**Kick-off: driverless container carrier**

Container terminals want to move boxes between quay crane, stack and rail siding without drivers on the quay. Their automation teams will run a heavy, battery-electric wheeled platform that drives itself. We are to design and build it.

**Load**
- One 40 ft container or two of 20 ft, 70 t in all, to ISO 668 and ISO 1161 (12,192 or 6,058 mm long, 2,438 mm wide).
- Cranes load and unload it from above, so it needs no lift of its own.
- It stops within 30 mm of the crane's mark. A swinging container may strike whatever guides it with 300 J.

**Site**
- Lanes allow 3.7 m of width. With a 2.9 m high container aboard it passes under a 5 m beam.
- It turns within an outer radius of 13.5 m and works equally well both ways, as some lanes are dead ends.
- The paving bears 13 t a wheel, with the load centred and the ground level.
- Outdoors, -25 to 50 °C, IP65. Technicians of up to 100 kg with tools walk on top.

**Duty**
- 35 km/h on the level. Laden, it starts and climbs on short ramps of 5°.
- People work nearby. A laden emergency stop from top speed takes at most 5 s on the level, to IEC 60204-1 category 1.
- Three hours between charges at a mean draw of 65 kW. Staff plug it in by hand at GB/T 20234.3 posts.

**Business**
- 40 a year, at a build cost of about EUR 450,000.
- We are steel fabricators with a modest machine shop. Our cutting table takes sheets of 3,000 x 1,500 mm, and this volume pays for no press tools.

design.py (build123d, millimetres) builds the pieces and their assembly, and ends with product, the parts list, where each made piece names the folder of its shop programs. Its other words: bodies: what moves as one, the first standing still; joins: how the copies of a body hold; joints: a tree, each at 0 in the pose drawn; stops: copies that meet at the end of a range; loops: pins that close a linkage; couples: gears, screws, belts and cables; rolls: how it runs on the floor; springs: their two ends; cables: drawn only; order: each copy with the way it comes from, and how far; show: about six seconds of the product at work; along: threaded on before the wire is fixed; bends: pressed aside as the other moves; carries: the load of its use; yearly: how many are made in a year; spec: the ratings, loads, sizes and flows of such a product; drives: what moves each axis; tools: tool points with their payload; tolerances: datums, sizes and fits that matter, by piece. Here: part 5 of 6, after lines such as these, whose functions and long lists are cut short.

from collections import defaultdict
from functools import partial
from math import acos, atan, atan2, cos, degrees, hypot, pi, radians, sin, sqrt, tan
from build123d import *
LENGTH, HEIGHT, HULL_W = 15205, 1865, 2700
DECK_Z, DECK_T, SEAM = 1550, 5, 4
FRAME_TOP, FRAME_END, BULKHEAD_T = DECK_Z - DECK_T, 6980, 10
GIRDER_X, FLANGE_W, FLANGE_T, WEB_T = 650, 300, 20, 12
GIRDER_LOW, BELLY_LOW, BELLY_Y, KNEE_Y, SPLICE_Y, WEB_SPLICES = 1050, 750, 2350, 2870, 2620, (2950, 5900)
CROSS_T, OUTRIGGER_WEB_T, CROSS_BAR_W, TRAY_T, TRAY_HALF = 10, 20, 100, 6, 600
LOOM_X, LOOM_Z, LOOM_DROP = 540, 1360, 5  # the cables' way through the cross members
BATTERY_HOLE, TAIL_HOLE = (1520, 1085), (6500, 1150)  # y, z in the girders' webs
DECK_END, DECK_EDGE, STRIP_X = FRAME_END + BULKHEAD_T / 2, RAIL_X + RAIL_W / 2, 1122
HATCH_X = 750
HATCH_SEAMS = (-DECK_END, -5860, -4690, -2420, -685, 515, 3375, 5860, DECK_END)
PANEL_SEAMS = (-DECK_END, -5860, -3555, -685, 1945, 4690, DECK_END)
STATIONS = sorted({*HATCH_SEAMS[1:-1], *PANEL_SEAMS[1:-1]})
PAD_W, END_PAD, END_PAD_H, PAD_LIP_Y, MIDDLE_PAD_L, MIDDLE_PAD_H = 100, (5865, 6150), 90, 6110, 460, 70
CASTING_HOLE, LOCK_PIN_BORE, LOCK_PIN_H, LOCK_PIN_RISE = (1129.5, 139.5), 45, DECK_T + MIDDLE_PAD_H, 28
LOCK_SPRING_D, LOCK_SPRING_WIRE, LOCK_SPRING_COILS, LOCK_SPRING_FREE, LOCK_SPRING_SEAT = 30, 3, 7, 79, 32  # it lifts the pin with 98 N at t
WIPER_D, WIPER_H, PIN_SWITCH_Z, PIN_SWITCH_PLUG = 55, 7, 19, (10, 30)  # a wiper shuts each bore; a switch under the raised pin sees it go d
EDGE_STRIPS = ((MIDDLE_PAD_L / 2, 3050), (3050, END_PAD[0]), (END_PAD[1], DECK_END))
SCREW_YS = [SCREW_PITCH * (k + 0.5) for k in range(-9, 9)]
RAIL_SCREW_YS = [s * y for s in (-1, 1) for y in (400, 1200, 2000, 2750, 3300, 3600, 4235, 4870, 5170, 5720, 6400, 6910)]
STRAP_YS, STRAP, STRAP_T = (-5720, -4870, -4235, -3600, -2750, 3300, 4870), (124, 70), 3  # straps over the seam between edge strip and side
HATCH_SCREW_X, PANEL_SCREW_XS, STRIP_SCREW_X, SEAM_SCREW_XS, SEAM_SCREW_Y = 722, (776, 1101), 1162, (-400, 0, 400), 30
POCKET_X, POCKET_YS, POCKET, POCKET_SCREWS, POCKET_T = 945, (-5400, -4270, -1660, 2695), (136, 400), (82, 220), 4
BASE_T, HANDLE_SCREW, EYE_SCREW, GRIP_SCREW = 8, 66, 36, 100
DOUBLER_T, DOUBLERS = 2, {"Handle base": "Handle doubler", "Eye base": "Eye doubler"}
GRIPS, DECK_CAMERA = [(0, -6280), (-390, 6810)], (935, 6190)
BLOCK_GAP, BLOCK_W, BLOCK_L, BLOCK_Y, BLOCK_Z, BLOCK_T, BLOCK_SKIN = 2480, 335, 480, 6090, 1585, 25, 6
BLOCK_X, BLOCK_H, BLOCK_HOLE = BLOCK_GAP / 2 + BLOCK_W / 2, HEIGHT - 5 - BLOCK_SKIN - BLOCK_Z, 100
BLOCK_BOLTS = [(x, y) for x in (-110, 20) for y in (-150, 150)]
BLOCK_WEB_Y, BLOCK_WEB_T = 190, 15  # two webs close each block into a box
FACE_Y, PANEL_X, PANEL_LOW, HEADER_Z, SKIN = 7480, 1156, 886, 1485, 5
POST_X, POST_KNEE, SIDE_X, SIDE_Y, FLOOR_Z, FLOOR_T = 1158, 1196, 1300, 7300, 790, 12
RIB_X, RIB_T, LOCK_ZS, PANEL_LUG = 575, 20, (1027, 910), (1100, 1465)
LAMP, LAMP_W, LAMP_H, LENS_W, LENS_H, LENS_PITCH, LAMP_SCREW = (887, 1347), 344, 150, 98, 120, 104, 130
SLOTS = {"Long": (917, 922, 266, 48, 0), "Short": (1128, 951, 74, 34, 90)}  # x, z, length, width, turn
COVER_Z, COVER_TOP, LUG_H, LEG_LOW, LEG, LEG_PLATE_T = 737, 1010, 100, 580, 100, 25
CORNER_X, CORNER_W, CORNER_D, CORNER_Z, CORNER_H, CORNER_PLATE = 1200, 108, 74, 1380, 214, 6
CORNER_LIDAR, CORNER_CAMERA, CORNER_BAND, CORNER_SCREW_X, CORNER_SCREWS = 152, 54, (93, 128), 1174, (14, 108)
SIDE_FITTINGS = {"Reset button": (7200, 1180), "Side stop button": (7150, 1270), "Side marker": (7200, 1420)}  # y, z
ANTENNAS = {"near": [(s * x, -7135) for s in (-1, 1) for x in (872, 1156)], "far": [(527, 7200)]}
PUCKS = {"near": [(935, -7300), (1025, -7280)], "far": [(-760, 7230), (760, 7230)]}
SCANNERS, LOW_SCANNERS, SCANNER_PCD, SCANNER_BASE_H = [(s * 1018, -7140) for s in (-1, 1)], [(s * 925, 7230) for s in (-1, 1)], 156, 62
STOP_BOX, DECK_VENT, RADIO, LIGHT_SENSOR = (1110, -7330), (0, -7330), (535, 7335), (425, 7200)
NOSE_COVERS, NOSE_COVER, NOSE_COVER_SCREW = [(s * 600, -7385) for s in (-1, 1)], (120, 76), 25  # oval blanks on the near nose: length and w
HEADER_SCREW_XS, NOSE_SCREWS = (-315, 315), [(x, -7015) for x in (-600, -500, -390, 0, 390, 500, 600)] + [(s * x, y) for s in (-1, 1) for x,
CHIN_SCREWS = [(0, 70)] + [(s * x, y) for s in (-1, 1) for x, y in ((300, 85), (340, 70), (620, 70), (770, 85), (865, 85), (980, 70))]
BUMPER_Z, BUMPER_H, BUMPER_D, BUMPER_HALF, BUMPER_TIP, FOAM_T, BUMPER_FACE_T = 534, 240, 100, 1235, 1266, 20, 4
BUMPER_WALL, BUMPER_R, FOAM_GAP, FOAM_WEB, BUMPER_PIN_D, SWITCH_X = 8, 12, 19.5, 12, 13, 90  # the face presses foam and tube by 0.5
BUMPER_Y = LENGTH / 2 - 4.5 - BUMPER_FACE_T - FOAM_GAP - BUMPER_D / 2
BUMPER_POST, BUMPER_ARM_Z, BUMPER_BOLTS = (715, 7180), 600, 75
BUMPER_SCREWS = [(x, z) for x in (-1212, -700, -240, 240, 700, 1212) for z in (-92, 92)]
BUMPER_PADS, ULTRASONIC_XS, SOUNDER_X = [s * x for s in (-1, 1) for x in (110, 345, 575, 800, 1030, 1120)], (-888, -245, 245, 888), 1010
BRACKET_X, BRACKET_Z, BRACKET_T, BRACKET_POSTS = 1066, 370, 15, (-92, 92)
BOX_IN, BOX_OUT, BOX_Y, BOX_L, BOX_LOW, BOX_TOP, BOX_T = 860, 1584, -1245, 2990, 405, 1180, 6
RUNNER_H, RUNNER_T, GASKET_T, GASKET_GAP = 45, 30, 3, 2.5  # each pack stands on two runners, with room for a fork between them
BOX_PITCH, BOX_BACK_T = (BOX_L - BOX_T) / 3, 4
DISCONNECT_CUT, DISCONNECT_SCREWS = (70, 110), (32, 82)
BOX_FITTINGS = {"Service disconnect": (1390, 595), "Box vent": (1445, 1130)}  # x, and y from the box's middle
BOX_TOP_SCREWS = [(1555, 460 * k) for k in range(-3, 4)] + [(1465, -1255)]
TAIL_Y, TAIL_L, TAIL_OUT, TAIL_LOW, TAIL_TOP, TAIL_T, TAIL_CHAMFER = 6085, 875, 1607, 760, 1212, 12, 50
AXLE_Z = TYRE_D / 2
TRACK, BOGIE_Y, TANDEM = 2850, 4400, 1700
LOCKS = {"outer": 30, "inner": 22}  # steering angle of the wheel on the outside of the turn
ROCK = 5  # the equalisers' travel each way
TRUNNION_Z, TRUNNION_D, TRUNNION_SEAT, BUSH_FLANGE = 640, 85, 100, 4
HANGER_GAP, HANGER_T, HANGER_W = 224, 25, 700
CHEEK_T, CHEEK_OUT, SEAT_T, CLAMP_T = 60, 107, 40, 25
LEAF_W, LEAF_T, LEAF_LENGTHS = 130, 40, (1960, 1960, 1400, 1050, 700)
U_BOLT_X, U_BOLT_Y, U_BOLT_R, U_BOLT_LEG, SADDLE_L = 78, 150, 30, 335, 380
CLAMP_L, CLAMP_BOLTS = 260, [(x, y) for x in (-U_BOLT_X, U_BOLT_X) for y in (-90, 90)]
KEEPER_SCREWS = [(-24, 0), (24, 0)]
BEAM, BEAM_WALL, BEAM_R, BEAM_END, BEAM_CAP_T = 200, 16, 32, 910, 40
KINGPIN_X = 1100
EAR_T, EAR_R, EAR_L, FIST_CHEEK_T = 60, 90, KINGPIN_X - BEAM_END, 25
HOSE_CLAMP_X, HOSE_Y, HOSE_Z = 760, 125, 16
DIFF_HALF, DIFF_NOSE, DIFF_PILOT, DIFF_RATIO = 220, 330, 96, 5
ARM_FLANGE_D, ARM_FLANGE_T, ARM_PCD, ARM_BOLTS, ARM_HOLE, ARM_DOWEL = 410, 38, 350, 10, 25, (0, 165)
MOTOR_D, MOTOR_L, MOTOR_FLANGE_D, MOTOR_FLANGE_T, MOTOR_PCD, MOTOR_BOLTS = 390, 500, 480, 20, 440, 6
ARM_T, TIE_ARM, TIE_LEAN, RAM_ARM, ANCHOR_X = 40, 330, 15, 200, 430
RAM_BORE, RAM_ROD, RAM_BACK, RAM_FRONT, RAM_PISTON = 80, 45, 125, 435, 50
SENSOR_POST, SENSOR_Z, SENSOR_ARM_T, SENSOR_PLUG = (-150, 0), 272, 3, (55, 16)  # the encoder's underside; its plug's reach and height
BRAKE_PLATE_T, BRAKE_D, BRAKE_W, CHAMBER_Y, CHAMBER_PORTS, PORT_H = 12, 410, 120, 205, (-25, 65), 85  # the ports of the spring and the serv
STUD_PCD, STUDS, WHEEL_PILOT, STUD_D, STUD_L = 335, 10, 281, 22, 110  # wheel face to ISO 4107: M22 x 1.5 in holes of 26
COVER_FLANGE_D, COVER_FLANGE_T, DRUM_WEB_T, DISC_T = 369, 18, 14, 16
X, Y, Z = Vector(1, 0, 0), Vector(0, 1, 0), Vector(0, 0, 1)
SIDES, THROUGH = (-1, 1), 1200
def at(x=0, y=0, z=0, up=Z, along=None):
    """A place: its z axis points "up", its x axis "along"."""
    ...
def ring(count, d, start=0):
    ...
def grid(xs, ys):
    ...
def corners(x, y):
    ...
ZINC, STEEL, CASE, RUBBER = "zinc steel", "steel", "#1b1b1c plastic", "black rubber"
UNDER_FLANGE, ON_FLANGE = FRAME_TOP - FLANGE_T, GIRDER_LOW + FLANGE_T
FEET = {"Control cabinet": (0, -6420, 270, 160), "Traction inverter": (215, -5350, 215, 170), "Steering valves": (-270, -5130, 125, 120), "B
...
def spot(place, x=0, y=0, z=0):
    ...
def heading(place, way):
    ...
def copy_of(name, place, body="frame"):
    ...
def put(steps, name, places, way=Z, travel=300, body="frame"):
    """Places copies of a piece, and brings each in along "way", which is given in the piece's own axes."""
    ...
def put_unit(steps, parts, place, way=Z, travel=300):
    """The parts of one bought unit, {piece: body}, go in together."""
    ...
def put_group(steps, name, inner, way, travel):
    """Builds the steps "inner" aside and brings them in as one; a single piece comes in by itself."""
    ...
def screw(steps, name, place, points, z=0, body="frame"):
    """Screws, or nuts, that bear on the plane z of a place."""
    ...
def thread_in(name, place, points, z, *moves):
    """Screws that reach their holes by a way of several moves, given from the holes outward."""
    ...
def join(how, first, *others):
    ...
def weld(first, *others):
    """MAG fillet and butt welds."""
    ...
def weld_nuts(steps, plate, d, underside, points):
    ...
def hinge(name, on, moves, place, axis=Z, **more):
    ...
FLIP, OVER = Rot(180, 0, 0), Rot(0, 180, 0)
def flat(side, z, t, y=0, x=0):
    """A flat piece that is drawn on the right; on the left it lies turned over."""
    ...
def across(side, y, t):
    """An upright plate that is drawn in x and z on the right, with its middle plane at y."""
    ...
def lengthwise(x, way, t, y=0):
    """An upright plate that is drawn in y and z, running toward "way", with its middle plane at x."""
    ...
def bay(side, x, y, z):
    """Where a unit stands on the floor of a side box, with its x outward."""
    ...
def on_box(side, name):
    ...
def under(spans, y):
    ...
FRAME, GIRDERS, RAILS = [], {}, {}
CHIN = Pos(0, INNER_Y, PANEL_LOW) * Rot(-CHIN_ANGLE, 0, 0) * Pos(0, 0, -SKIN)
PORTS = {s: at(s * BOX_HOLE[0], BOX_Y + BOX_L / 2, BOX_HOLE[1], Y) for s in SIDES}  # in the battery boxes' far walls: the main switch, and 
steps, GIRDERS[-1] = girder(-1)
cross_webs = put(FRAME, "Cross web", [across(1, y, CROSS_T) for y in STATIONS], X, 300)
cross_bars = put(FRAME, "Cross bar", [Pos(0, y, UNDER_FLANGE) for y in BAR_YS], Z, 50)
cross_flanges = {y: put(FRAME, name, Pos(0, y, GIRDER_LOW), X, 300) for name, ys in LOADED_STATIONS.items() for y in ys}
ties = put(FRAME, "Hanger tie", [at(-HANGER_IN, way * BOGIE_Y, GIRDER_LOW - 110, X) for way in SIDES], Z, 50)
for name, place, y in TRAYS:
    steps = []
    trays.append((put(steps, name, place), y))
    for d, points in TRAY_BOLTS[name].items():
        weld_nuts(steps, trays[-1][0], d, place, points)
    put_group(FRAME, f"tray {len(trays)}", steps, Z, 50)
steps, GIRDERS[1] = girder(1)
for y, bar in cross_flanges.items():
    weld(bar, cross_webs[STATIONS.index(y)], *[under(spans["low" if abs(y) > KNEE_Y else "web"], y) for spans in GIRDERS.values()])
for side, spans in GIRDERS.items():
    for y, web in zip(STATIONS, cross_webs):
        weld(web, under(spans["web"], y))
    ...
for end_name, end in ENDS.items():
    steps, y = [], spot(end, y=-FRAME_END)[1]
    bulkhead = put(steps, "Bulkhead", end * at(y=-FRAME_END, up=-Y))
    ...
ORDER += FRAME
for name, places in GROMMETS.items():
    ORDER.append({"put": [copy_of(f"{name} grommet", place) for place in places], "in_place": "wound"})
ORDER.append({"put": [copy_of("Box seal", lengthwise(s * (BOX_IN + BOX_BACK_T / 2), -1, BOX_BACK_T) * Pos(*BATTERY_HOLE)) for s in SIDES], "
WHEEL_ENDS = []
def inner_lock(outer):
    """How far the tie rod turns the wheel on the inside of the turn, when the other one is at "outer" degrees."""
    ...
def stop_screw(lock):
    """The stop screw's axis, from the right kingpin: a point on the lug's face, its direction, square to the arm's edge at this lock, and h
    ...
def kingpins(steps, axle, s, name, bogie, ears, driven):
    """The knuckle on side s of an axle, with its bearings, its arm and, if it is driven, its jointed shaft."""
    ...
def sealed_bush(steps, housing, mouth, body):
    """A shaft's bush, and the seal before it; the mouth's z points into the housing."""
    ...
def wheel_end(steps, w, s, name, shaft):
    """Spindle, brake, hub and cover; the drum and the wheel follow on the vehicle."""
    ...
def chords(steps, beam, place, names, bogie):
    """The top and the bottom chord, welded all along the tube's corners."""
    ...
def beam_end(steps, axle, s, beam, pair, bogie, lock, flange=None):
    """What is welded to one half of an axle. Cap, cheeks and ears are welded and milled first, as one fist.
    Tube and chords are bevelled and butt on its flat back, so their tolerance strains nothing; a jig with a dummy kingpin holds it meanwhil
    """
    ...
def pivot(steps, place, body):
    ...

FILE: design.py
def steered_axle(axle, number, bogie, kind):
    """One axle with its wheel ends and steering; the outer axles are driven."""
    steps, ends, driven, lock = [], {}, kind == "outer", inner_lock(LOCKS[kind])
    names = {s: f"{number} {'left' if spot(axle, s)[0] < 0 else 'right'}" for s in SIDES}
    shafts, rotor = f"shafts {number}", f"rotor {number}"
    if driven:
        housing, crown, pinion = put_unit(steps, {"Differential housing": bogie, "Crown wheel": shafts, "Bevel pinion": rotor}, axle)
        for s in SIDES:
            inner, face = [], axle * at(x=s * DIFF_HALF, up=s * X, along=Z)
            arm = put(inner, "Axle arm", face * Pos(0, 0, ARM_FLANGE_T) * Rot(0, 0, 90 - 90 * s), body=bogie)
            flange = put(inner, "Arm flange", face, -Z, 50, bogie)
            weld(arm, flange)
            ends[s] = beam_end(inner, axle, s, arm, chords(inner, arm, axle * Rot(0, 0, 90 - 90 * s), ("Top chord", "Bottom chord"), bogie), bogie, lock, flange)
            sealed_bush(inner, ends[s][0], axle * at(x=s * (BEAM_END + BEAM_CAP_T), up=-s * X), bogie)
            join("press", housing, put(steps, "Dowel", face * Pos(*ARM_DOWEL, -24), Z, 40, bogie))
            put_group(steps, f"arm {names[s]}", inner, heading(face, Z), 60)
            for x, y in ring(ARM_BOLTS, ARM_PCD):  # each comes in from the side, past the cylinder's anchor
                steps.append({"put": [copy_of("Flange bolt, thread lock", face * Pos(x, y, ARM_FLANGE_T), bogie)], "path": [heading(face, 82 * Z), heading(face, Vector(x, y) * 2)]})
        motor = axle * at(y=-DIFF_NOSE, up=-Y)
        motor_parts = put_unit(steps, {"Traction motor": bogie, "Traction rotor": rotor}, motor, Z, 120)
        for x, y in ring(MOTOR_BOLTS, MOTOR_PCD):  # each comes in from the side, beside the motor
            steps.append({"put": [copy_of("Motor bolt, thread lock", motor * Pos(x, y, MOTOR_FLANGE_T), bogie)], "path": [heading(motor, 50 * Z), heading(motor, Vector(x, y))]})
        hinge(shafts, bogie, shafts, axle, X if spot(axle, 1)[0] > 0 else -X)
        hinge(rotor, bogie, rotor, motor * Pos(0, 0, 20))
        COUPLES.append({"follows": rotor, "drive": shafts, "ratio": DIFF_RATIO, "between": [pinion, crown], "unit": True})
        DRIVES.append({"joint": f"wheel {names[-1]}", "by": motor_parts, "rated": 16000, "peak": 32000, "speed": 993, "brake": True})
    else:
        beam = put(steps, "Axle beam", axle * at(x=-BEAM_END, up=X), body=bogie)
        pair = chords(steps, beam, axle, ("Top beam chord", "Bottom beam chord"), bogie)
        ends = {s: beam_end(steps, axle, s, beam, pair, bogie, lock) for s in SIDES}
    for s in SIDES:
        inner, (_, ears, stop, seat), clamp = [], ends[s], axle * at(s * HOSE_CLAMP_X, -BEAM / 2, 0, -Y)
        join("press", seat, put(steps, "Axle dowel", axle * Pos(s * GIRDER_X, 0, BEAM / 2), Z, 60, bogie))
        put(steps, "Hose clamp", clamp, Z, 30, bogie)
        screw(steps, "Hose clamp bolt, thread lock", clamp, [(0, 0)], HOSE_CLAMP_H, bogie)
        screw(inner, "Stop screw", stop, [(0, 0)], stop_screw(lock)[2] - HEX_HEAD[20][1], bogie)
        put(inner, "Stop nut", stop, -Z, 100, bogie)
        put_group(steps, f"stop {names[s]}", inner, heading(stop, Z), 100)
        ends[s] = kingpins(steps, axle, s, names[s], bogie, ears, driven)
    steer, other = f"steer {number}", f"steer {names[1]}"
    hinge(steer, bogie, f"knuckle {names[-1]}", axle * Pos(-KINGPIN_X, 0, 0), range=[-round(lock, 1), LOCKS[kind]])
    hinge(other, bogie, f"knuckle {names[1]}", axle * Pos(KINGPIN_X, 0, 0), range=[-LOCKS[kind] - 0.5, round(lock, 1) + 0.5])
    inner, tie, middle = [], f"tie rod {number}", axle * Pos(0, TIE_PIN[1], EYE_Z)
    put(inner, "Tie rod", middle * at(up=X), body=tie)
    for s in SIDES:
        nut, rod_end = [], middle * Pos(s * TIE_SPAN / 2, 0, 0) * Rot(0, 0, 90 + 90 * s)
        put(nut, TIE_ENDS[s][0], rod_end, body=tie)
        put(nut, TIE_ENDS[s][1], rod_end * at(x=(TIE_SPAN - TIE_L) / 2, up=-X), -Z, 60, tie)
        put_group(inner, f"rod end {names[s]}", nut, heading(rod_end, -X), 60)
    put_group(steps, tie, inner, heading(axle, Y), 400)
    hinge(tie, f"knuckle {names[-1]}", tie, middle * Pos(-TIE_SPAN / 2, 0, 0))
    LOOPS.append({"between": [tie, f"knuckle {names[1]}"], "at": spot(middle, TIE_SPAN / 2), "axis": [0, 0, 1]})
    for s in SIDES:
        name, knuckle = names[s], f"knuckle {names[s]}"
        anchor = axle * Pos(s * ANCHOR_X, -RAM_ARM, EYE_Z) * Rot(0, 90 - 90 * s, 0)
        ram = put_unit(steps, {"Steering cylinder": f"cylinder {name}", "Piston rod": f"piston {name}"}, anchor, -Y, 300)
        pivot(steps, axle * Pos(s * TIE_SPAN / 2, TIE_PIN[1], ARM_TOP), knuckle)
        pivot(steps, axle * Pos(s * KINGPIN_X, -RAM_ARM, ARM_TOP), knuckle)
        pivot(steps, axle * Pos(s * ANCHOR_X, -RAM_ARM, ANCHOR_Z) * FLIP, bogie)
        hinge(f"cylinder {name}", bogie, f"cylinder {name}", anchor)
        JOINTS.append({"name": f"piston {name}", "type": "slide", "on": f"cylinder {name}", "moves": f"piston {name}", "at": spot(anchor, RAM_FRONT), "axis": heading(anchor, X), "range": [-120, RAM_FRONT - RAM_BACK - RAM_PISTON - 120]})
        LOOPS.append({"between": [f"piston {name}", knuckle], "at": spot(anchor, RAM_SPAN), "axis": [0, 0, 1]})
        # To steer at rest, the controller lets off the brakes of one bogie at a time, so that its tyres roll round their kingpins while the other holds
        if s < 0:
            DRIVES.append({"joint": steer, "by": ram, "rated": 19000, "peak": 21000, "speed": 12, "brake": True})
    for s, (w, shaft) in ends.items():
        wheel_end(steps, w, s, names[s], shaft)
    k = axle * Pos(KINGPIN_X, 0, 0)
    put_unit(steps, {"Angle sensor": bogie, "Sensor shaft": f"knuckle {names[1]}"}, k * Pos(0, 0, SENSOR_Z), Z, 50)
    put(steps, "Sensor post", k * Pos(*SENSOR_POST, BEAM / 2 + EAR_T), Y, 50, bogie)
    screw(steps, "Sensor bolt, thread lock", k, [SENSOR_POST], SENSOR_Z + SENSOR_ARM_T, bogie)
    return steps


def spring_pack(place, bogie):
    """Five leaves, long ones lowest, clamped on a saddle with two bushes."""
    steps = []
    seat = put(steps, "Saddle seat", place * Pos(0, 0, SPRING_Z - SEAT_T), body=bogie)
    faces = [place * at(x=s * CHEEK_OUT, z=TRUNNION_Z, up=s * X, along=s * Y) for s in SIDES]
    cheeks = put(steps, "Saddle cheek", [face * Pos(0, 0, -CHEEK_T) for face in faces], -Y, 50, bogie)
    weld(seat, *cheeks)
    for cheek, face in zip(cheeks, faces):
        join("press", cheek, put(steps, "Trunnion bush", face, Z, 80, bogie))
    for n, name in enumerate(("Main leaf", "Main leaf", "Third leaf", "Fourth leaf", "Fifth leaf", "Pack pad")):
        put(steps, name, place * Pos(0, 0, SPRING_Z + n * LEAF_T), Z, 50, bogie)
    top = SPRING_Z + len(LEAF_LENGTHS) * LEAF_T + SEAT_T
    screw(steps, "Centre bolt, thread lock", place, [(0, 0)], top, bogie)
    put(steps, "U-bolt", [place * Pos(0, s * U_BOLT_Y, top) for s in SIDES], Z, 350, bogie)
    screw(steps, "U-bolt nut, thread lock", place * FLIP, corners(U_BOLT_X, U_BOLT_Y), SEAT_T - SPRING_Z, bogie)
    return steps


def clamp_springs(steps, axle, bogie):
    for s in SIDES:
        place = axle * Pos(s * GIRDER_X, 0, SPRING_Z - AXLE_Z + 2 * LEAF_T)
        clamp = put(steps, "Spring clamp", place, Z, 50, bogie)
        screw(steps, "Clamp bolt, thread lock", place, CLAMP_BOLTS, CLAMP_T, bogie)
    return clamp


AXLES = {}
for end_name, end in ENDS.items():
    bogie, middle, steps = f"{end_name} bogie", end * Pos(0, -BOGIE_Y, 0), []
    hinge(f"{end_name} equaliser", "frame", bogie, middle * Pos(0, 0, TRUNNION_Z), X, range=[-ROCK, ROCK])
    for kind, s in (("outer", -1), ("inner", 1)):
        number = {"near": (3 + s) // 2, "far": (7 - s) // 2}[end_name]
        AXLES[number] = axle = middle * Pos(0, s * TANDEM / 2, AXLE_Z)
        put_group(steps, f"axle {number}", steered_axle(axle, number, bogie, kind), -Z, 500)
        if kind == "outer":
            for side in SIDES:
                put_group(steps, f"{end_name} springs {(3 + side) // 2}", spring_pack(middle * Pos(side * GIRDER_X, 0, 0), bogie), Z, 400)
        clamp = clamp_springs(steps, axle, bogie)
        buffers = put(ORDER, "Bump buffer", [middle * Pos(side * GIRDER_X, s * TANDEM / 2, GIRDER_LOW) * FLIP for side in SIDES], Z, 30)
        STOPS.append({"joint": f"{end_name} equaliser", "at": s * ROCK, "between": [clamp, buffers[1]]})
    put_group(ORDER, bogie, steps, -Z, 600)
    for s in SIDES:
        inside = middle * at(x=s * (GIRDER_X - HANGER_GAP / 2 - HANGER_T), z=TRUNNION_Z, up=s * X)
        put(ORDER, "Trunnion pin", inside, Z, 300)
        put(ORDER, "Trunnion keeper", inside * FLIP, Z, 30)
        screw(ORDER, "Unit bolt, thread lock", inside * FLIP, KEEPER_SCREWS, 10)

for w, wheel in WHEEL_ENDS:
    put(ORDER, "Brake drum", w, Z, 350, wheel)
    WHEELS.append([wheel, put_unit(ORDER, {"Rim": wheel, "Tyre": wheel}, w, Z, 400)[1]])
    put(ORDER, "Wheel nut", [w * Pos(x, y, DISC_Z + DISC_T) for x, y in ring(STUDS, STUD_PCD)], Z, 45, wheel)

# ---------------------------------------------------------------- layout: what the frame carries
UNITS, EARTHS = defaultdict(list), []
HIGH_VOLTAGE = ("Chiller", *sum(BONDED.values(), ()))


def install(name, place, half, bolt="Unit bolt, thread lock", way=Z, travel=900):
    """Brings in a bought unit and bolts it down by its four feet."""
    UNITS[name].append(place)
    put(ORDER, name, place, way, travel)
    screw(ORDER, bolt, place, corners(*half), FOOT_T)
    if name in HIGH_VOLTAGE:  # its earth strap's lug lies under this bolt
        EARTHS.append(place * Pos(*half))
        thread_in("Mount bolt, thread lock", EARTHS[-1], [(0, EARTH_STEP)], 0, 50 * Z, travel * way)


for end_name, end in ENDS.items():
    tray_top = end * Pos(0, 0, ON_FLANGE + TRAY_T)
    for name, shift in (("Traction inverter", 0), ("Steering valves", 0), ("Brake valve", 0), ("Air tank", -TANK_X), ("Air tank", TANK_X), ("Control cabinet", 0)):
        x, y, *half = FEET[name]
        install(name, tray_top * Pos(x + shift, y), half, "Tray bolt, thread lock" if name in ("Brake valve", "Control cabinet") else "Unit bolt, thread lock", travel=520)
    cabinet = UNITS["Control cabinet"][-1]
    put(ORDER, "Control board", cabinet * Pos(*BOARD_AT, BOSS_H), Z, 200)
    screw(ORDER, "Board screw, thread lock", cabinet * Pos(*BOARD_AT), BOARD_SCREWS, BOSS_H + 1.6)
    if end_name == "near":
        put(ORDER, "Heat spreader", cabinet * Pos(*COMPUTER_AT, CABINET_FLOOR), Z, 200)
    put(ORDER, {"near": "Driving computer", "far": "Safety controller"}[end_name], cabinet * Pos(*COMPUTER_AT, BOSS_H), Z, 200)
    screw(ORDER, "Small screw", cabinet * Pos(*COMPUTER_AT), COMPUTER_SCREWS, BOSS_H + 3)
    for s, row in zip(SIDES, ("outer", "inner")):
        steps, place = [], cabinet * Pos(0, s * STRIP_Y, STRIP_Z)
        join("clamp", put(steps, "Terminal rail", place), put(steps, "Terminal strip", place, X, 420))
        put_group(ORDER, f"{end_name} {row} terminals", steps, Z, 120)
    screw(ORDER, "Small screw", cabinet, STRIP_POSTS, STRIP_Z + 1)
    put(ORDER, "Cabinet lid", cabinet * Pos(0, 0, CABINET_H), Z, 400)
    screw(ORDER, "Small screw", cabinet, LID_SCREWS, CABINET_H + 4)
for name in ("Buffer battery", "Power distributor", "Auxiliary converter", "Air compressor", "Hydraulic power unit", "Accumulator"):
    x, y, *half = FEET[name]
    install(name, Pos(x, y, BELLY_LOW + FLANGE_T + TRAY_T), half)

for side in SIDES:
    for y in BOX_BAYS:
        place, door = bay(side, PACK_X, BOX_Y + y, BOX_LOW), at(side * BOX_OUT, BOX_Y + y, 0, side * X, side * Y)
        UNITS["Battery pack"].append(place * Pos(0, 0, RUNNER_H))
        put(ORDER, "Battery pack", UNITS["Battery pack"][-1], X, 900)
        front = place * at(PACK_FRONT, 0, PACK_BOLT_Z, X)
        screw(ORDER, "Unit bolt, thread lock", front, grid((-PACK_FEET[1], PACK_FEET[1]), [0]), FOOT_T)
        screw(ORDER, "Mount bolt, thread lock", front, [(EARTH_LUG_Y, 0)])
        put(ORDER, "Door gasket", door, Z, 50)
        put(ORDER, "Box door", door * Pos(0, 0, GASKET_GAP), Z, 50)
        screw(ORDER, "Tail screw, thread lock", door, DOOR_SCREWS, GASKET_GAP + 3)
    for name in BOX_FITTINGS:
        put(ORDER, name, on_box(side, name), Z, 30)
    screw(ORDER, "Tail screw, thread lock", Pos(0, BOX_Y, BOX_TOP), [(side * x, y) for x, y in BOX_TOP_SCREWS])
    screw(ORDER, "Mount bolt, thread lock", on_box(side, "Service disconnect"), corners(*DISCONNECT_SCREWS), 4)
    install("Radiator" if side < 0 else "Chiller", bay(side, TAIL_UNIT_X, TAIL_Y + TAIL_L / 2, TAIL_LOW), TAIL_FEET, way=X, travel=700)
    cover = across(side, TAIL_Y + TAIL_L / 2, TAIL_L)
    put(ORDER, "Tail cover", cover, X + Y / 50, 900)
    screw(ORDER, "Tail screw, thread lock", cover * at(y=TAIL_TOP + 3, up=Y), TAIL_LID_SCREWS)
    screw(ORDER, "Tail screw, thread lock", cover * at(x=TAIL_OUT + 3, up=X), grid(TAIL_SIDE_SCREWS, (TAIL_T / 2, TAIL_L - TAIL_T / 2)))
for (side, port), name in zip(PORTS.items(), ("Main switch", "Charge inlet")):
    put(ORDER, "Inlet gasket", port, Z, 20)
    put(ORDER, name, port * Pos(0, 0, GASKET_GAP), Z, 80)
    thread_in("Inlet bolt, thread lock", port, corners(*INLET_SCREWS), GASKET_GAP + 6, 90 * Z, 700 * side * X)

for side, way in corners(1, 1):
    steps, place = [], Pos(side * BLOCK_X, way * BLOCK_Y, BLOCK_Z) * Rot(0, 0, 90 - 90 * side)
    base = put(steps, "Block base", place)
    walls = put(steps, "Block side", [place * lengthwise(s * BLOCK_EDGE, -s, BLOCK_T) for s in SIDES], Y, 50)
    weld(base, *walls)
    for s in SIDES:
        weld(put(steps, "Block web", place * across(1, s * BLOCK_WEB_Y, BLOCK_WEB_T), Y, 260), base, *walls)
        for bar in put(steps, "Block bar", [place * Pos(0, s * (BLOCK_CORE - BLOCK_BAR / 2), z) for z in BLOCK_ROWS[1:]], s * Y, 50):
            weld(bar, *walls)
    put_group(ORDER, f"block {len(PLACES['Block base'])}", steps, Z, 50)
    screw(ORDER, "Block bolt, thread lock", place, BLOCK_BOLTS, BLOCK_T)
    for s in SIDES:
        face = place * at(y=s * BLOCK_CORE, up=s * Y, along=-s * X)
        put(ORDER, "Block face", face, Z, 50)
        screw(ORDER, "Block screw, thread lock", face, BLOCK_FACE_SCREWS, BLOCK_SKIN)
    cheek = across(side, way * BLOCK_Y - (BLOCK_L + 3) / 2, 3)
    put(ORDER, "Outrigger cover", cheek, side * Z, 50)
    screw(ORDER, "Cover screw, thread lock", cheek * (Pos(0, 0, 3) if side > 0 else FLIP), [(x, side * z) for x, z in OUTRIGGER_SCREWS])
    steps = []
    weld(put(steps, "Block lid", place * Pos(0, 0, BLOCK_H)), put(steps, "Block ring", place * Pos(0, 0, BLOCK_H + BLOCK_SKIN), Z, 30))
    put_group(ORDER, f"block lid {len(PLACES['Block lid'])}", steps, Z, 50)
    screw(ORDER, "Block screw, thread lock", place, BLOCK_LID_SCREWS, BLOCK_H + BLOCK_SKIN)


def bumper(end, end_name):
    """The beam on its two posts, with its sensing face and the sensors under it."""
    steps, beam_at = [], end * at(0, -BUMPER_Y, BUMPER_Z + BUMPER_H / 2, -Y)
    below, beam = end * Pos(0, -BUMPER_Y, BUMPER_Z) * FLIP, put(steps, "Bumper beam", beam_at)
    for s in SIDES:
        foot = end * Pos(s * BUMPER_POST[0], -BUMPER_POST[1], BUMPER_ARM_Z)
        arm, post = put(steps, "Bumper arm", foot, Y, 50), put(steps, "Bumper post", foot * Pos(0, 0, 15), Z, 50)
        weld(post, arm, put(steps, "Bumper flange", foot * Pos(0, 0, 15 + BUMPER_POST_L), Z, 50))
        weld(beam, arm, put(steps, "Bumper end", beam_at * Rot(0, 0, 90 - 90 * s) * Pos(BUMPER_HALF, 0, BUMPER_R - BUMPER_D / 2), X, 50))
    put(steps, "Bumper foam", beam_at * Pos(0, 0, BUMPER_D / 2), Z, 50)
    join("glue", beam, put(steps, "Bumper tube", beam_at * Pos(0, 0, (BUMPER_D + FOAM_T) / 2), Z, 50))
    put(steps, "Bumper pin", [beam_at * Pos(x, y, -BUMPER_D / 2) for x, y in BUMPER_SCREWS], -Z, 130)
    put(steps, "Bumper face", beam_at * Pos(0, 0, BUMPER_D / 2 + FOAM_GAP), Z, 50)
    screw(steps, "Block screw, thread lock", beam_at, BUMPER_SCREWS, BUMPER_D / 2 + FOAM_GAP + BUMPER_FACE_T)
    put(steps, "Bumper switch", beam_at * FLIP * Pos(SWITCH_X, 0, BUMPER_D / 2) * Rot(0, 0, 90), Z, 30)
    put(steps, "Bumper pad", [end * Pos(x, -BUMPER_Y, BUMPER_Z + BUMPER_H) for x in BUMPER_PADS], Z, 20)
    put(steps, "Ultrasonic head", [below * Pos(x, 0) for x in ULTRASONIC_XS], Z, 30)
    put(steps, "Warning sounder", [below * Pos(s * SOUNDER_X, 0) for s in SIDES], Z, 30)
    put(steps, "Transponder reader", below, Z, 30)
    screw(steps, "Reader screw", below, READER_SCREWS, 14)
    for s in SIDES:
        inner, tray_at = [], end * Pos(s * BRACKET_X, -BUMPER_Y, BRACKET_Z)
        guard = put(inner, "Bracket guard", tray_at * Pos(0, 0, BRACKET_T))
        join("press", guard, *put(inner, "Screw insert", [tray_at * Pos(x, y, BRACKET_T) * FLIP for x, y in GUARD_FEET], Z, 20))
        put(inner, "Obstacle radar", tray_at * Pos(0, 0, BRACKET_T), -Z, 100)
        put(inner, "Bracket tray", tray_at, -Z, 50)
        screw(inner, "Housing screw", tray_at * FLIP, GUARD_FEET)
        put(inner, "Large washer", tray_at * FLIP, Z, 20)
        screw(inner, "Block screw, thread lock", tray_at * FLIP, [(0, 0)], 3)
        put(inner, "Bracket post", [tray_at * Pos(x, 0, BRACKET_T) for x in BRACKET_POSTS], Z, 50)
        put_group(steps, f"{end_name} bracket {(3 + s) // 2}", inner, -Z, 100)
        screw(steps, "Bracket bolt, thread lock", tray_at * FLIP, grid(BRACKET_POSTS, [0]))
    put_group(ORDER, f"{end_name} bumper", steps, -Z, 100)
    screw(ORDER, "Bumper bolt, thread lock", end * Pos(0, 0, FLOOR_Z - FLOOR_T) * OVER, BUMPER_FEET)


for end_name, end in ENDS.items():
    guard = end * at(y=-FRAME_END, up=Y, along=-X)
    put(ORDER, "Stone guard", guard, -Y, 300)
    screw(ORDER, "Cover screw, thread lock", guard, GUARD_SCREWS, 4)
    screw(ORDER, "Cover screw, thread lock", end * CHIN * OVER, CHIN_SCREWS)
    screw(ORDER, "Cover screw, thread lock", end, grid(HEADER_SCREW_XS, [50 - FACE_Y]) + NOSE_SCREWS, DECK_Z)
    bumper(end, end_name)
    for s in SIDES:
        steps, housing_at = [], end * at(s * CORNER_X, -FACE_Y - CORNER_PLATE, CORNER_Z, -Y)
        housing = put(steps, "Corner housing", housing_at)
        join("press", housing, *put(steps, "Screw insert", [housing_at * at(s * (CORNER_SCREW_X - CORNER_X), z, 0, -Z) for z in CORNER_SCREWS], Z, 20),
             put(steps, "Neck insert", housing_at * at(y=CORNER_H, z=CORNER_D / 2, up=Y), Z, 20))
        put(steps, "Corner lidar", housing_at * Pos(0, CORNER_LIDAR), -Z, 100)
        put(steps, "Corner camera", housing_at * Pos(0, CORNER_CAMERA), -Z, 100)
        put(steps, "Corner beacon", housing_at * at(y=CORNER_H, z=CORNER_D / 2, up=Y), Z, 30)
        join("glue", housing, put(steps, "Corner guard", end * Pos(s * CORNER_X, -FACE_Y - CORNER_PLATE, CORNER_Z + CORNER_BAND[0]), -Y, 80))
        put(steps, "Corner plate", housing_at * flat(s, -CORNER_PLATE, CORNER_PLATE), -s * Z, 30)
        put_group(ORDER, f"{end_name} corner {(3 + s) // 2}", steps, heading(end, -Y), 50)
        thread_in("Housing screw", end * at(s * CORNER_SCREW_X, INNER_Y, CORNER_Z, Y, -X), [(0, z) for z in CORNER_SCREWS], 0, 35 * Z, Vector(s * 150, -150), -300 * Z)
        for name, (y, z) in SIDE_FITTINGS.items():
            put(ORDER, name, end * at(s * SIDE_X, -y, z, s * X), Z, 30)
        put(ORDER, "Jack foot", end * Pos(s * (HULL_W / 2 - 5 - LEG / 2), 72 - SIDE_Y, LEG_LOW - LEG_PLATE_T) * FLIP, Z, 60)
        lug = end * at(s * (SIDE_X + COVER_D / 2), 10 - SIDE_Y, COVER_TOP + LUG_H / 2, -Y)
        put(ORDER, "Large washer", lug, Z, 20)
        screw(ORDER, "Panel screw, thread lock", lug, [(0, 0)], 3)
    steps, face = [], end * at(y=-FACE_Y, up=-Y)
    panel = put(steps, "End panel", face * Pos(0, 0, -SKIN))
    for s in SIDES:
        lamp = face * Pos(s * LAMP[0], LAMP[1])
        lenses = [copy_of(name, lamp * Pos(s * k * LENS_PITCH, 0)) for k, name in ((1, "Red lens"), (0, "Amber lens"), (-1, "White lens"))]
        steps.append({"put": [copy_of("Lamp bezel", lamp), *lenses], "from": heading(lamp, Z), "travel": 50})
        screw(steps, "Small screw", lamp * FLIP, [(u * LAMP_SCREW, 0) for u in SIDES], SKIN)
        for name, (x, z, _, _, turn) in SLOTS.items():
            join("glue", panel, put(steps, f"{name} slot insert", face * Pos(s * x, z) * Rot(0, 0, turn), Z, 20))
    put_group(ORDER, f"{end_name} end panel", steps, heading(end, -Y), 200)
    for name, z in zip(("Large washer", "Panel washer"), LOCK_ZS):
        put(ORDER, name, [face * Pos(s * RIB_X, z) for s in SIDES], Z, 20)
    screw(ORDER, "Panel screw, thread lock", face, PANEL_SCREWS, 3)
    screw(ORDER, "Panel screw, thread lock", face, PANEL_TOP_SCREWS)
    screw(ORDER, "Block screw, thread lock", face, [(s * PANEL_LUG[0], PANEL_LUG[1]) for s in SIDES])
    put(ORDER, "Rod antenna", [Pos(x, y, DECK_Z) for x, y in ANTENNAS[end_name]], Z, 30)
    put(ORDER, "Satellite puck", [Pos(x, y, DECK_Z) for x, y in PUCKS[end_name]], Z, 30)

put(ORDER, "Nose cover", [Pos(x, y, DECK_Z) for x, y in NOSE_COVERS], Z, 30)
screw(ORDER, "Block screw, thread lock", Pos(0, NOSE_COVER_SCREW, DECK_Z), NOSE_COVERS, BASE_T)
SCANNER_PARTS = {"Laser scanner": "frame", "Scanner hood": "frame"}
for x, y in SCANNERS:
    place = Pos(x, y, DECK_Z)
    base = put(ORDER, "Scanner base", place, Z, 50)
    screw(ORDER, "Scanner screw, thread lock", place, SCANNER_SCREWS, 6)
    join("press", base, put(ORDER, "Scanner ring", place * Pos(0, 0, SCANNER_BASE_H), Z, 40))
    put_unit(ORDER, SCANNER_PARTS, place * Pos(0, 0, SCANNER_BASE_H), Z, 30)
for x, y in LOW_SCANNERS:
    put_unit(ORDER, SCANNER_PARTS, Pos(x, y, DECK_Z), Z, 30)
put_unit(ORDER, {"Stop button box": "frame", "Stop button": "frame"}, Pos(*STOP_BOX, DECK_Z), Z, 30)
for name, (x, y) in (("Deck vent", DECK_VENT), ("Radio box", RADIO), ("Light sensor", LIGHT_SENSOR)):
    put(ORDER, name, Pos(x, y, DECK_Z), Z, 30)

# The deck goes on last. Its threads are drilled in the welded frame, through the holes of the plates themselves, which are laid on and marked for their places
DECK = Pos(0, 0, DECK_Z)
PIN_SWITCHES = {(side, s): at(side * (CASTING_HOLE[0] - PAD_W / 2), s * CASTING_HOLE[1], FRAME_TOP + PIN_SWITCH_Z, -side * X, -side * Y) for side, s in grid(SIDES, SIDES)}
put(ORDER, "Pin switch", list(PIN_SWITCHES.values()), Z, 40)

def deck_plate(name, place, xs, ys, bolt, lifted=()):
    """A plate of the deck, with the fittings that are bolted through it on the bench."""
    steps = []
    plate = put(steps, name, place)
    weld_nuts(steps, plate, 12, place, lifted)
    for foot_name, loop_name, turn, spots, bolts in DECK_FITTINGS:
        for x, y in within(spots, xs, ys):
            inner, foot_at = [], DECK * Pos(x, y)
            if foot_name in DOUBLERS:
                put(steps, DOUBLERS[foot_name], foot_at, Z, 30)
                foot_at *= Pos(0, 0, DOUBLER_T)
            foot = put(inner, foot_name, foot_at)
            if loop_name:
                weld(foot, put(inner, loop_name, foot_at * Pos(0, 0, BASE_T) * Rot(0, 0, turn), Z, 30))
            put_group(steps, f"fitting at {x} {y}", inner, Z, 80)
            screw(steps, bolt, DECK * Pos(x, y, -DECK_T) * FLIP, bolts)
            screw(steps, "Fitting nut, thread lock", foot_at, bolts, BASE_T)
    put_group(ORDER, f"{plate} with fittings", steps, Z, 120)


for n in range(1, len(HATCH_SEAMS)):
    deck_plate(f"Hatch {n}", Pos(0, 0, FRAME_TOP), (-HATCH_X, HATCH_X), HATCH_SEAMS[n - 1:n + 1], "Flush bolt", lift_points(n))
    screw(ORDER, "Lifting plug, thread sealant", DECK, lift_points(n))
    screw(ORDER, "Deck screw, thread lock", DECK, hatch_screws(n))
    put(ORDER, "Large washer", [DECK * Pos(x, y) for x, y in seam_screws(n, SEAM_SCREW_XS[::2])], Z, 20)
    screw(ORDER, "Deck screw, thread lock", DECK, seam_screws(n, SEAM_SCREW_XS[::2]), 3)
for side in SIDES:
    for n in range(1, len(PANEL_SEAMS)):
        own = n == len(PANEL_SEAMS) - 1 and side < 0
        deck_plate(f"Side panel {n}" + " left" * own, flat(1 if own else side, FRAME_TOP, DECK_T), (side * HATCH_X, side * STRIP_X), PANEL_SEAMS[n - 1:n + 1], "Fitting bolt")
    for way, n in grid(SIDES, range(1, len(EDGE_STRIPS) + 1)):
        put(ORDER, f"Edge strip {n}", Rot(0, 0, 90 - 90 * way) * flat(side * way, FRAME_TOP, DECK_T), side * way * Z, 30)
    rows = [side * PANEL_SCREW_XS[1], side * STRIP_SCREW_X]
    screw(ORDER, "Deck screw, thread lock", DECK, grid([side * PANEL_SCREW_XS[0]], SCREW_YS) + grid(rows, [y for y in RAIL_SCREW_YS if y not in STRAP_YS]))
    put(ORDER, "Seam strap", [DECK * Pos(0, y) * Rot(0, 0, 90 - 90 * side) for y in STRAP_YS], Z, 20)
    screw(ORDER, "Deck screw, thread lock", DECK, grid(rows, STRAP_YS), STRAP_T)
    for y in POCKET_YS:
        put(ORDER, "Lashing pocket", DECK * Pos(side * POCKET_X, y), Z, 80)
        screw(ORDER, "Unit bolt, thread lock", DECK * Pos(side * POCKET_X, y), corners(*POCKET_SCREWS), POCKET_T)
    for y in (-CASTING_HOLE[1], CASTING_HOLE[1]):
        seat, name = Pos(side * CASTING_HOLE[0], y, FRAME_TOP), f"container pin {len(PLACES['Container pin']) + 1}"
        join("press", f"Middle landing pad-{(3 + side) // 2}", put(ORDER, "Pin wiper", seat * Pos(0, 0, LOCK_PIN_H - WIPER_H), Z, 20))
        spring, pin = put(ORDER, "Container pin spring", seat, Z, 100), put(ORDER, "Container pin", seat * Pos(0, 0, LOCK_PIN_RISE), Z, 100, name)
        keeper = put(ORDER, "Shoulder screw, thread lock", seat, Z, 140)
        JOINTS.append({"name": name, "type": "slide", "on": "frame", "moves": name, "at": spot(seat, z=LOCK_PIN_H - 20), "axis": [0, 0, 1], "range": [-LOCK_PIN_RISE, 0]})
        STOPS.extend([{"joint": name, "at": 0, "between": [pin, keeper]}, {"joint": name, "at": -LOCK_PIN_RISE, "between": [pin, under(RAILS[side], y)]}])
        SPRINGS.append({"copy": spring, "from": ["frame", spot(seat)], "to": [name, spot(seat, z=LOCK_PIN_RISE + LOCK_SPRING_SEAT)]})
put(ORDER, "Deck camera", DECK * Pos(*DECK_CAMERA, BASE_T), Z, 30)

# ---------------------------------------------------------------- layout: cables and hoses
LINES = {"power": (18, "#ee6a12 plastic"), "two-core": (22, "#ee6a12 plastic"), "battery": (18, "#c4100f plastic"), "24 V": (12, "#c4100f plastic"), "24 V pair": (22, "#c4100f plastic"), "signal": (8, RUBBER), "sensor": (6, RUBBER), "earth": (8, "#9fc12b plastic"),
         "oil": (22, RUBBER), "air": (12, "#2a62c4 plastic"), "coolant": (22, "#3a8a52 plastic"), "stop": (12, "#f0a800 plastic"), "pulse": (10, RUBBER)}  # a coolant line is flow and return in one sleeve
# Each long run has a lane of its own in the cross members' slots: x and z, as seen from the end that it runs to
LANES = {name: (side * (LOOM_X + 40 * column), LOOM_Z + dz) for name, (side, column, dz) in {
    "+": (1, -1, -35), "-": (1, -1, -10), "pressure": (-1, -1, 18), "return": (-1, -1, 46), "air": (-1, 0, 102), "coolant": (1, 0, 74), "24 V": (1, 1, -58), "link": (1, 1, -78),
    "signal": (1, 1, -96), "chiller": (1, 0, -118), "cells": (-1, 1, 74), "stop": (1, 0, -75), "first circuit": (-1, -1, 80),
    "pump stop": (1, 1, -30), "chiller bus": (1, 0, -98), "left pins": (-1, 1, -30), "right pins": (1, 1, -8), "dump": (1, 1, -30)}.items()}


def cable(kind, *way):
    """A cable through corners, each rounded to 3.5 diameters; a body's name among them holds for the corners that follow."""
    (d, finish), body, points = LINES[kind], "frame", []
    for item in way:
        if isinstance(item, str):
            body = item
        else:
            points.append((body, Vector(item)))
    legs = [b - a for (_, a), (_, b) in zip(points, points[1:])]
    through = [(*points[0], legs[0])]
    for (body, corner), before, after in zip(points[1:], legs, legs[1:]):
        back = max(d, 3.5 * d * tan(radians(before.get_angle(after)) / 2))
        through += [(body, corner - before.normalized() * back, before), (body, corner + after.normalized() * back, after)]
    through.append((*points[-1], legs[-1]))
    kept = [b for a, b in zip(through, through[1:]) if (b[1] - a[1]).dot(b[2].normalized()) > 0.5 or b is through[-1]]
    CABLES.append({"d": d, "finish": finish, "through": [[body, [round(v, 1) for v in p], [round(v, 4) for v in way.normalized()]] for body, p, way in through[:1] + kept]})


def point(place, x=0, y=0, z=0):
    return (place * Pos(x, y, z)).position


def plug(name, label, copy=0):
    high, points = PLUGS[name]
    return point(UNITS[name][copy], *points[label], high + PLUG_H)


def over(p, z):
    return Vector(p.X, p.Y, z)


def lane(name, end=Location()):
    return point(end, LANES[name][0], 0, LANES[name][1])


def into(a, run):
    """Up from a plug and across to a lane."""
    return [a, over(a, run.Z), (run.X, a.Y, run.Z)]


def link(kind, a, b, z):
    cable(kind, a, over(a, z), over(b, z), b)


def trunk(kind, a, b, run):
    cable(kind, *into(a, run), *into(b, run)[::-1])


def gland(end, n, way=1, lead=90):
    """The terminals behind the nth gland on a control cabinet's inner (1) or outer (-1) side, and a point straight ahead of that gland."""
    cabinet = UNITS["Control cabinet"][list(ENDS.values()).index(end)]
    return [point(cabinet, GLAND_XS[n], way * y, GLAND_Z) for y in (STRIP_Y + STRIP_W / 2, CABINET_HALF[1] + 22 + lead)]


def cabinet_leads(cabinet):
    """From the terminal strips to the board's plugs and to the computer."""
    inside = STRIP_Y - STRIP_W / 2
    for s, xs in ((1, BOARD_INPUTS), (-1, BOARD_OUTPUTS)):
        for x in xs:
            way = [(BOARD_PLUG_Y, BOSS_H + 2), (BOARD_PLUG_Y, GLAND_Z), (inside, GLAND_Z)]
            cable("sensor", *[point(cabinet, BOARD_AT[0] + x, s * y, z) for y, z in way])
        cable("signal", *[point(cabinet, x, s * y, GLAND_Z) for x, y in ((COMPUTER_AT[0] - 80, 60), (-20, 60), (-20, inside))])


def from_cabinet(end, n, run, lead):
    start, ahead = gland(end, n, lead=lead)
    return [start, ahead, over(ahead, run.Z), (run.X, ahead.Y, run.Z)]


def through_web(side, hole, dy, dz, x0, x1):
    return [(side * x, hole[0] + dy, hole[1] + dz) for x in (x0, x1)]


def battery_string(side, name):
    """Three packs in series with the service disconnect, their cell monitors and their coolant."""
    packs = [3 * (side > 0) + n for n in range(3)]
    low, high = [[plug("Battery pack", label, n) for n in packs] for label in ("first", "last")[::side]]
    walls, web, hole_y = [BOX_Y + s * BOX_PITCH / 2 for s in SIDES], (-BATTERY_HOLE[0], BATTERY_HOLE[1]), -BATTERY_HOLE[0]
    divider = lambda n, dx, dz: [(side * (BOX_HOLE[0] + dx), walls[n] + dy, BOX_HOLE[1] + dz) for dy in (-50, 50)]
    fuse, z = Vector(side * BOX_FITTINGS["Service disconnect"][0], BOX_Y + BOX_FITTINGS["Service disconnect"][1], BOX_UNDER - 19), BOX_HOLE[1]
    cable("power", high[0], over(high[0], z - 20), *divider(0, -38, -20), over(low[1], z - 20), low[1])
    cable("power", high[1], over(high[1], z - 20), *divider(1, -38, -20), fuse + Vector(-side * 198, 230, -100), fuse + Vector(-side * 20, 300, -100), fuse + Vector(-side * 20, 130, 0), fuse + Vector(-side * 10, 0, 0))
    cable("power", fuse + Vector(side * 10, 0, 0), fuse + Vector(side * 20, 260, 0), (low[2].X, fuse.Y + 260, fuse.Z), over(low[2], z + 10), low[2])
    for pole, start, way in (("+", low[0], divider(0, -20, 36)), ("-", high[2], divider(1, -20, 36)[::-1])):
        end, dz = plug("Power distributor", f"{name} {pole}"), TRANSIT[pole][1]
        cable("power", start, over(start, z + 36), *way, (way[0][0], hole_y, web[1] + dz), over(end, web[1] + dz), end)
    for kind, label, dx, dz in (("signal", "cells", 0, -50), ("coolant", "coolant", 40, -20)):
        ports = [plug("Battery pack", label, n) for n in packs]
        for n in range(2):
            a, b = ports[n] + Y * 11, ports[n + 1] - Y * 11
            cable(kind, a, over(a, z + dz), *divider(n, dx, dz), over(b, z + dz), b)
    a, b = plug("Battery pack", "cells", packs[1]) - X * side * 12, plug("Power distributor", f"{name} cells")
    cable("signal", a, over(a, web[1]), *through_web(side, web, *TRANSIT["cells"][:2], 1000, 600), over(b, web[1]), b)
    a, b, run = plug("Battery pack", "coolant", packs[1]) + X * side * 14, plug("Chiller", name), lane("cells", ENDS["far" if side > 0 else "near"])
    tail = through_web(1, TAIL_HOLE, b.Y - TAIL_HOLE[0], 20, 800, 420 + 100 * (side > 0))
    cable("coolant", a, over(a, z + 8), (side * 1330, hole_y + 90, z + 8), *through_web(side, web, *TRANSIT["coolant"][:2], 950, 440), (side * 440, hole_y + 35, run.Z + 50), (run.X, hole_y + 200, run.Z + 50), (run.X, hole_y + 450, run.Z),
          (run.X, 5950, run.Z), (run.X, 6150, run.Z + 70), (tail[1][0], b.Y, run.Z + 70), *tail[::-1], over(b, TAIL_HOLE[1] + 20), b)
    for place in (UNITS["Battery pack"][n] for n in packs):
        bolt = point(place, PACK_FRONT + HEX_HEAD[8][1], EARTH_LUG_Y, PACK_BOLT_Z - RUNNER_H)
        cable("earth", point(place, 300, EARTH_LUG_Y, 50), point(place, 336, EARTH_LUG_Y, 50), point(place, 336, EARTH_LUG_Y, PACK_BOLT_Z - RUNNER_H), bolt)
    if side > 0:  # the inlet's two poles, its pilot, CAN and interlock cores, and its protective earth
        a, b = point(PORTS[side], z=GASKET_GAP - 50), plug("Power distributor", "charge")
        cable("two-core", a, a - Y * 60, *divider(1, 22, 30)[::-1], *through_web(1, web, *TRANSIT["charge"][:2], BOX_HOLE[0] + 22, 480), (b.X + 110, b.Y, b.Z + 85), over(b, b.Z + 85), b)
        start, b = a + Vector(-25, 0, -5), plug("Power distributor", "inlet")
        cable("signal", start, start - Y * 60, *divider(1, -5, 0)[::-1], *through_web(1, web, *TRANSIT["inlet"][:2], BOX_HOLE[0] - 5, 480), over(b, web[1] + TRANSIT["inlet"][1]), b)
        start = a + Vector(25, 0, -20)
        cable("earth", start, start - Y * 60, (bolt.X + 72, start.Y - 60, start.Z), (bolt.X + 72, bolt.Y + 10, bolt.Z + 150), bolt + Vector(72, 10, 0), bolt + Y * 4)
    else:  # out and back, between the buffer's main fuse and its three feeds
        a, b = point(PORTS[side], z=GASKET_GAP - 50), plug("Buffer battery", "switch")
        cable("24 V pair", a, a - Y * 60, *divider(1, 22, 30)[::-1], *through_web(side, web, *TRANSIT["charge"][:2], BOX_HOLE[0] + 22, 560), (-420, hole_y + 130, 1190), (-310, hole_y + 130, 1190), (-310, b.Y + 230, 1190), over(b, 1190), b)


def bogie_lines(end, n, bogie):
    """Everything that drops through the drive tray's slot, near the trunnion, where the bogie moves least."""
    numbers = (1, 2) if n == 0 else (4, 3)

    def drop(start, x, z, low):
        return [*start, point(end, x, HOSE_SLOT_Y, z), bogie, point(end, x, HOSE_SLOT_Y, low)]

    for label, (x, y, z) in MOTOR_PLUGS.items():
        a, motor = plug("Traction inverter", label, n), AXLES[numbers[0]] * at(y=-DIFF_NOSE, up=-Y)
        cable({"earth": "earth", "resolver": "signal", "motor coolant": "coolant"}.get(label, "power"), *drop([a, over(a, 1310)], x, 1310, 760), point(end, x, HOSE_SLOT_Y - 150, 760),
              point(end, x, HOSE_SLOT_Y - 215, 890), point(motor, x, 265, 60), point(motor, x, y, z - 110), point(motor, x, y, z))
    for s, (k, number) in grid(SIDES, list(enumerate(numbers))):
        axle, low = AXLES[number], 175 - 75 * k
        name = f"{number} {'left' if spot(axle, s)[0] < 0 else 'right'}"
        for m, (port, y, _) in enumerate(RAM_PORTS):
            x, row = s * (310 + 45 * m - 110 * k), 2 * (1 - k) + m
            a, z, clear = plug("Steering valves", 3 - row if s < 0 else 4 + row, n), 1335 + 20 * s, y - RAM_ARM - 160 - 35 * m
            cable("oil", *drop([a, over(a, z)], x, z, AXLE_Z + low), point(axle, x, clear, low), point(axle, x, clear, EYE_Z), f"cylinder {name}",
                  point(axle, s * (ANCHOR_X + port), clear, EYE_Z), point(axle, s * (ANCHOR_X + port), y - RAM_ARM, EYE_Z))
        # The spring brake's hose and the service hose. Past their clamp both stand in a free arch, 780 long or more, whose feet are 190 to 470 apart from lock to lock
        for m, port in enumerate(CHAMBER_PORTS):
            a, x = plug("Brake valve", 4 * m + (k if s < 0 else 3 - k), n), s * (385 - 255 * k + 20 * m)
            z, run, rise, top = 1428 + 17 * m, HOSE_Z * (2 * m - 1), s * (HOSE_CLAMP_X + 100 - 30 * m), 340 + 30 * m
            aside = [(x, -330 + 20 * m, low + 35), (s * 500, -330 + 20 * m, run), (s * 500, -HOSE_Y, run), (rise, -HOSE_Y, run), (rise, -HOSE_Y, top)]
            cable("air", *drop([a, over(a, z)], x, z, AXLE_Z + low + 35), *[point(axle, *p) for p in aside],
                  f"knuckle {name}", *[point(axle, s * (KINGPIN_X + port), -CHAMBER_Y, high) for high in (top, PORT_H)])
        if s > 0:
            x, way, z = 445 - 335 * k, 100 - 200 * k, SENSOR_Z + SENSOR_PLUG[1]
            cable("sensor", *drop([*gland(end, 10 - k, lead=60), point(end, 240 - 15 * k, -5960, 1400), point(end, 240 - 15 * k, -5760, 1400), point(end, x, -5600, 1475)], x, 1475, AXLE_Z + 195), point(axle, x, way, 195),
                  point(axle, 480, way, z), point(axle, KINGPIN_X - 120, way, z), point(axle, KINGPIN_X - 120, 0, z), point(axle, KINGPIN_X - SENSOR_PLUG[0], 0, z))


def chain(necks, way, rise=40):
    """Short leads from each neck to the next."""
    for a, b in zip(necks, necks[1:]):
        aside = (b - a).normalized() * 3.5
        cable("sensor", a + aside, a + aside + way * rise, b - aside + way * rise, b - aside)


def nose_lines(end, end_name):
    """From the cabinet's outer glands through the bulkhead and the ribs' windows."""
    back, down = point(end, y=1), -Z

    for s in SIDES:
        def lead(n, *way):
            start, ahead = gland(end, n if s < 0 else len(GLAND_XS) - 1 - n, -1, 460 + 25 * n)
            cable("sensor", start, ahead, Vector(point(end, s * (RIB_X + 70)).X, ahead.Y, ahead.Z), *way)

        side_parts = [point(end, s * (SIDE_X - 14), -y, z) for y, z in SIDE_FITTINGS.values()]
        lead(0, side_parts[1] - point(end, s * 90), side_parts[1])
        chain(side_parts, point(end, -s))
        behind = lambda x, y=SIDE_PLUG[0], z=BUMPER_Z - SIDE_PLUG[1]: point(end, s * x, y - BUMPER_Y, z)
        sockets = [behind(x) for x in (SOUNDER_X, ULTRASONIC_XS[3], ULTRASONIC_XS[2])] + [behind(0, 45)] * (s < 0)
        post = lambda z, dx=0: point(end, s * (BUMPER_POST[0] + dx), -BUMPER_POST[1], z)
        lead(1, post(1100), post(BUMPER_ARM_Z - 30), behind(ULTRASONIC_XS[3], 200, BUMPER_ARM_Z - 30), behind(ULTRASONIC_XS[3], 100), sockets[1])
        chain(sockets, back, 30)
        radar_z = BRACKET_Z + BRACKET_T + RADAR_PLUG_Z
        cable("sensor", behind(BRACKET_X, 30, radar_z), behind(BRACKET_X, 90, radar_z), behind(SOUNDER_X + 4, 90), sockets[0] + point(end, s * 4))
        if s > 0:
            middle, face = BUMPER_Z + BUMPER_H / 2, BUMPER_D / 2
            switch = behind(SWITCH_X + SIDE_PLUG[0], face + SIDE_PLUG[1], middle)
            lead(6, post(1050, -12), post(BUMPER_ARM_Z - 40, -12), point(end, 400, -BUMPER_POST[1], BUMPER_ARM_Z - 40), behind(300, face + SIDE_PLUG[1], middle), switch)
            # The hose from the sensing tube's nipple, through the back wall of the beam, to the switch's nipple
            cable("pulse", behind(0, NIPPLE_L - face - FOAM_T / 2, middle), *[behind(x, face + SWITCH_H + 45, middle) for x in (0, SWITCH_X)], behind(SWITCH_X, face + SWITCH_H, middle))
        on_top = sorted((Vector(x, y, DECK_Z - 14) for x, y in NECKS[end_name] if (x, y) != DECK_VENT and x * s * point(end, 1).X > 0), key=lambda p: abs(p.X))
        lead(2, on_top[0] + down * 220, on_top[0])
        chain(on_top, down, 150)
        scanner = Vector(*SCANNERS[s > 0], DECK_Z + SCANNER_BASE_H - 14) if end_name == "near" else Vector(*LOW_SCANNERS[s < 0], DECK_Z - 14) - X * s * 3.5
        lead(3, over(scanner, DECK_Z - 212), scanner)
        lamp = point(end, s * LAMP[0], 20 - FACE_Y, LAMP[1])
        lead(4, lamp + back * 90, lamp)
        eyes = [point(end, s * CORNER_SCREW_X, -FACE_Y - CORNER_PLATE, CORNER_Z + z) for z in (CORNER_CAMERA, CORNER_LIDAR - 8)]
        lead(5, eyes[0] + back * 120 + down * 3.5, eyes[0] + down * 3.5)
        chain(eyes, back, 50)
        cable("sensor", *[point(end, s * CORNER_X, -FACE_Y - CORNER_PLATE - CORNER_D / 2, CORNER_Z + z) for z in (CORNER_LIDAR + 27, CORNER_H - 14)])


battery_string(-1, "left")
battery_string(1, "right")
link("two-core", plug("Power distributor", "converter"), plug("Auxiliary converter", "supply"), 1130)
link("two-core", plug("Auxiliary converter", "compressor"), plug("Air compressor", "supply"), 1230)
for pole in ("24 V", "0 V"):
    link("battery", plug("Auxiliary converter", pole), plug("Buffer battery", pole), 1200)
for foot in EARTHS:
    link("earth", point(foot, 8, -60, FOOT_T), point(foot, 0, EARTH_STEP, HEX_HEAD[8][1]), point(foot, z=60).Z)
a, b = plug("Auxiliary converter", "pump"), plug("Hydraulic power unit", "supply")
cable("two-core", a, over(a, 1310), (b.X, STATIONS[4] - 60, 1310), over(b, 1310), b)
a, b = plug("Auxiliary converter", "sensors"), plug("Hydraulic power unit", "sensors")
cable("signal", a, over(a, 1310), (165, STATIONS[4] - 60, 1310), (165, STATIONS[5] + 60, 1310), (b.X, b.Y - 120, 1310), over(b, 1310), b)
link("signal", plug("Power distributor", "converter bus"), plug("Auxiliary converter", "signal"), 1090)
for label in ("accumulator", "drain"):
    link("oil", plug("Hydraulic power unit", label), plug("Accumulator", label), 1310)
for n, (end_name, end) in enumerate(ENDS.items()):
    for pole in "+-":
        trunk("power", plug("Power distributor", f"{end_name} {pole}"), plug("Traction inverter", pole, n), lane(pole, end))
    for label in ("pressure", "return"):
        trunk("oil", plug("Hydraulic power unit", f"{end_name} {label}"), plug("Steering valves", label, n), lane(label, end))
    trunk("air", plug("Air compressor", end_name), plug("Air tank", "in", 2 * n + 1), lane("air", end))
    link("air", plug("Air tank", "through", 2 * n + 1), plug("Air tank", "through", 2 * n), 1450)
    for k, name in enumerate(("first circuit", "air")):
        trunk("air", plug("Air tank", "out", 2 * n + k), plug("Brake valve", f"supply {k + 1}", n), lane(name, end))
    a, run = plug("Radiator", end_name), lane("coolant", end)
    tail = through_web(-1, TAIL_HOLE, a.Y - TAIL_HOLE[0], 20, 800, 400 + 90 * n)
    cable("coolant", a, over(a, TAIL_HOLE[1] + 20), *tail, (tail[1][0], a.Y, run.Z + 30), (run.X, 6000, run.Z), *into(plug("Traction inverter", "coolant", n), run)[::-1])
    cable("24 V", *into(plug("Buffer battery", end_name), lane("24 V", end)), *from_cabinet(end, 13, lane("24 V", end), 60)[::-1])
    for k, name, kind, x in ((7, "Traction inverter", "signal", 170), (8, "Traction inverter", "stop", 200), (5, "Steering valves", "signal", -140), (4, "Steering valves", "stop", -170),
                             (2, "Brake valve", "stop", -200), (0, "Brake valve", "signal", -240)):
        b = plug(name, kind, n)
        cable(kind, *gland(end, k, lead=60), point(end, x, -5960, 1290), point(end, x, -5760, 1290), over(b, 1290), b)
    bogie_lines(end, n, f"{end_name} bogie")
    nose_lines(end, end_name)
    cabinet_leads(UNITS["Control cabinet"][n])
near, far = ENDS.values()
cable("signal", *from_cabinet(near, 12, lane("link"), 100), *from_cabinet(far, 1, lane("link"), 140)[::-1])
cable("signal", *into(plug("Power distributor", "signal"), lane("signal")), *from_cabinet(near, 11, lane("signal"), 140)[::-1])
cable("stop", *from_cabinet(near, 6, lane("stop"), 180), *from_cabinet(far, 6, lane("stop"), 180)[::-1])
for name, end, n, run, lead in (("Power distributor", far, 12, lane("signal", far), 110), ("Auxiliary converter", near, 14, lane("pump stop"), 45), ("Accumulator", far, 14, lane("dump"), 45)):
    cable("stop", *into(plug(name, "stop"), run), *from_cabinet(end, n, run, lead)[::-1])
for side, name, n, lead in ((-1, "left pins", 1, 30), (1, "right pins", 3, 210)):  # under an outrigger, and in through the girder's spare hole
    tips, run = [point(PIN_SWITCHES[side, s], 0, -PIN_SWITCH_PLUG[1], PIN_SWITCH_PLUG[0]) for s in SIDES], lane(name)
    a, b = tips[0], tips[1] - Y * 2.5
    cable("sensor", a, over(a, a.Z - 60), over(b, a.Z - 60), b)
    a = tips[1] + Y * 2.5
    cable("sensor", a, over(a, 1300), (side * 900, 350, 1220), (side * 900, BATTERY_HOLE[0], 1220), *through_web(side, BATTERY_HOLE, 0, 0, 800, 610), (side * 610, BATTERY_HOLE[0], run.Z), (run.X, BATTERY_HOLE[0] - 100, run.Z),
          *from_cabinet(near, n, run, lead)[::-1])
b, run = plug("Chiller", "signal"), lane("chiller bus", far)
cable("signal", *into(plug("Power distributor", "chiller bus"), run), (run.X, 5930, run.Z), (run.X + 100, 6080, 1360), (620, 6080, 1360), (620, 6330, 1140), (620, TAIL_HOLE[0] - 35, 1140), (900, TAIL_HOLE[0] - 35, 1140), over(b, 1160), b)
b, run = plug("Radiator", "supply"), lane("link", far)
cable("24 V", *into(plug("Buffer battery", "radiator"), run), (run.X, 6180, run.Z), (run.X, 6330, 1125), (run.X, TAIL_HOLE[0], 1125), (-900, TAIL_HOLE[0], 1125), (b.X + 110, b.Y, 1180), over(b, 1180), b)
b, run = plug("Chiller", "supply"), lane("chiller", far)
cable("two-core", *into(plug("Power distributor", "chiller"), run), (run.X, 5960, run.Z), (run.X + 100, 6130, 1330), (570, 6130, 1330), (570, 6330, 1125), (570, TAIL_HOLE[0], 1125), (900, TAIL_HOLE[0], 1125),
      (b.X - 130, b.Y, 1180), over(b, 1180), b)
under_cheek = [(800, TAIL_HOLE[0], TAIL_TOP + 20), (DECK_CAMERA[0], TAIL_HOLE[0] - 100, TAIL_TOP + 20)]
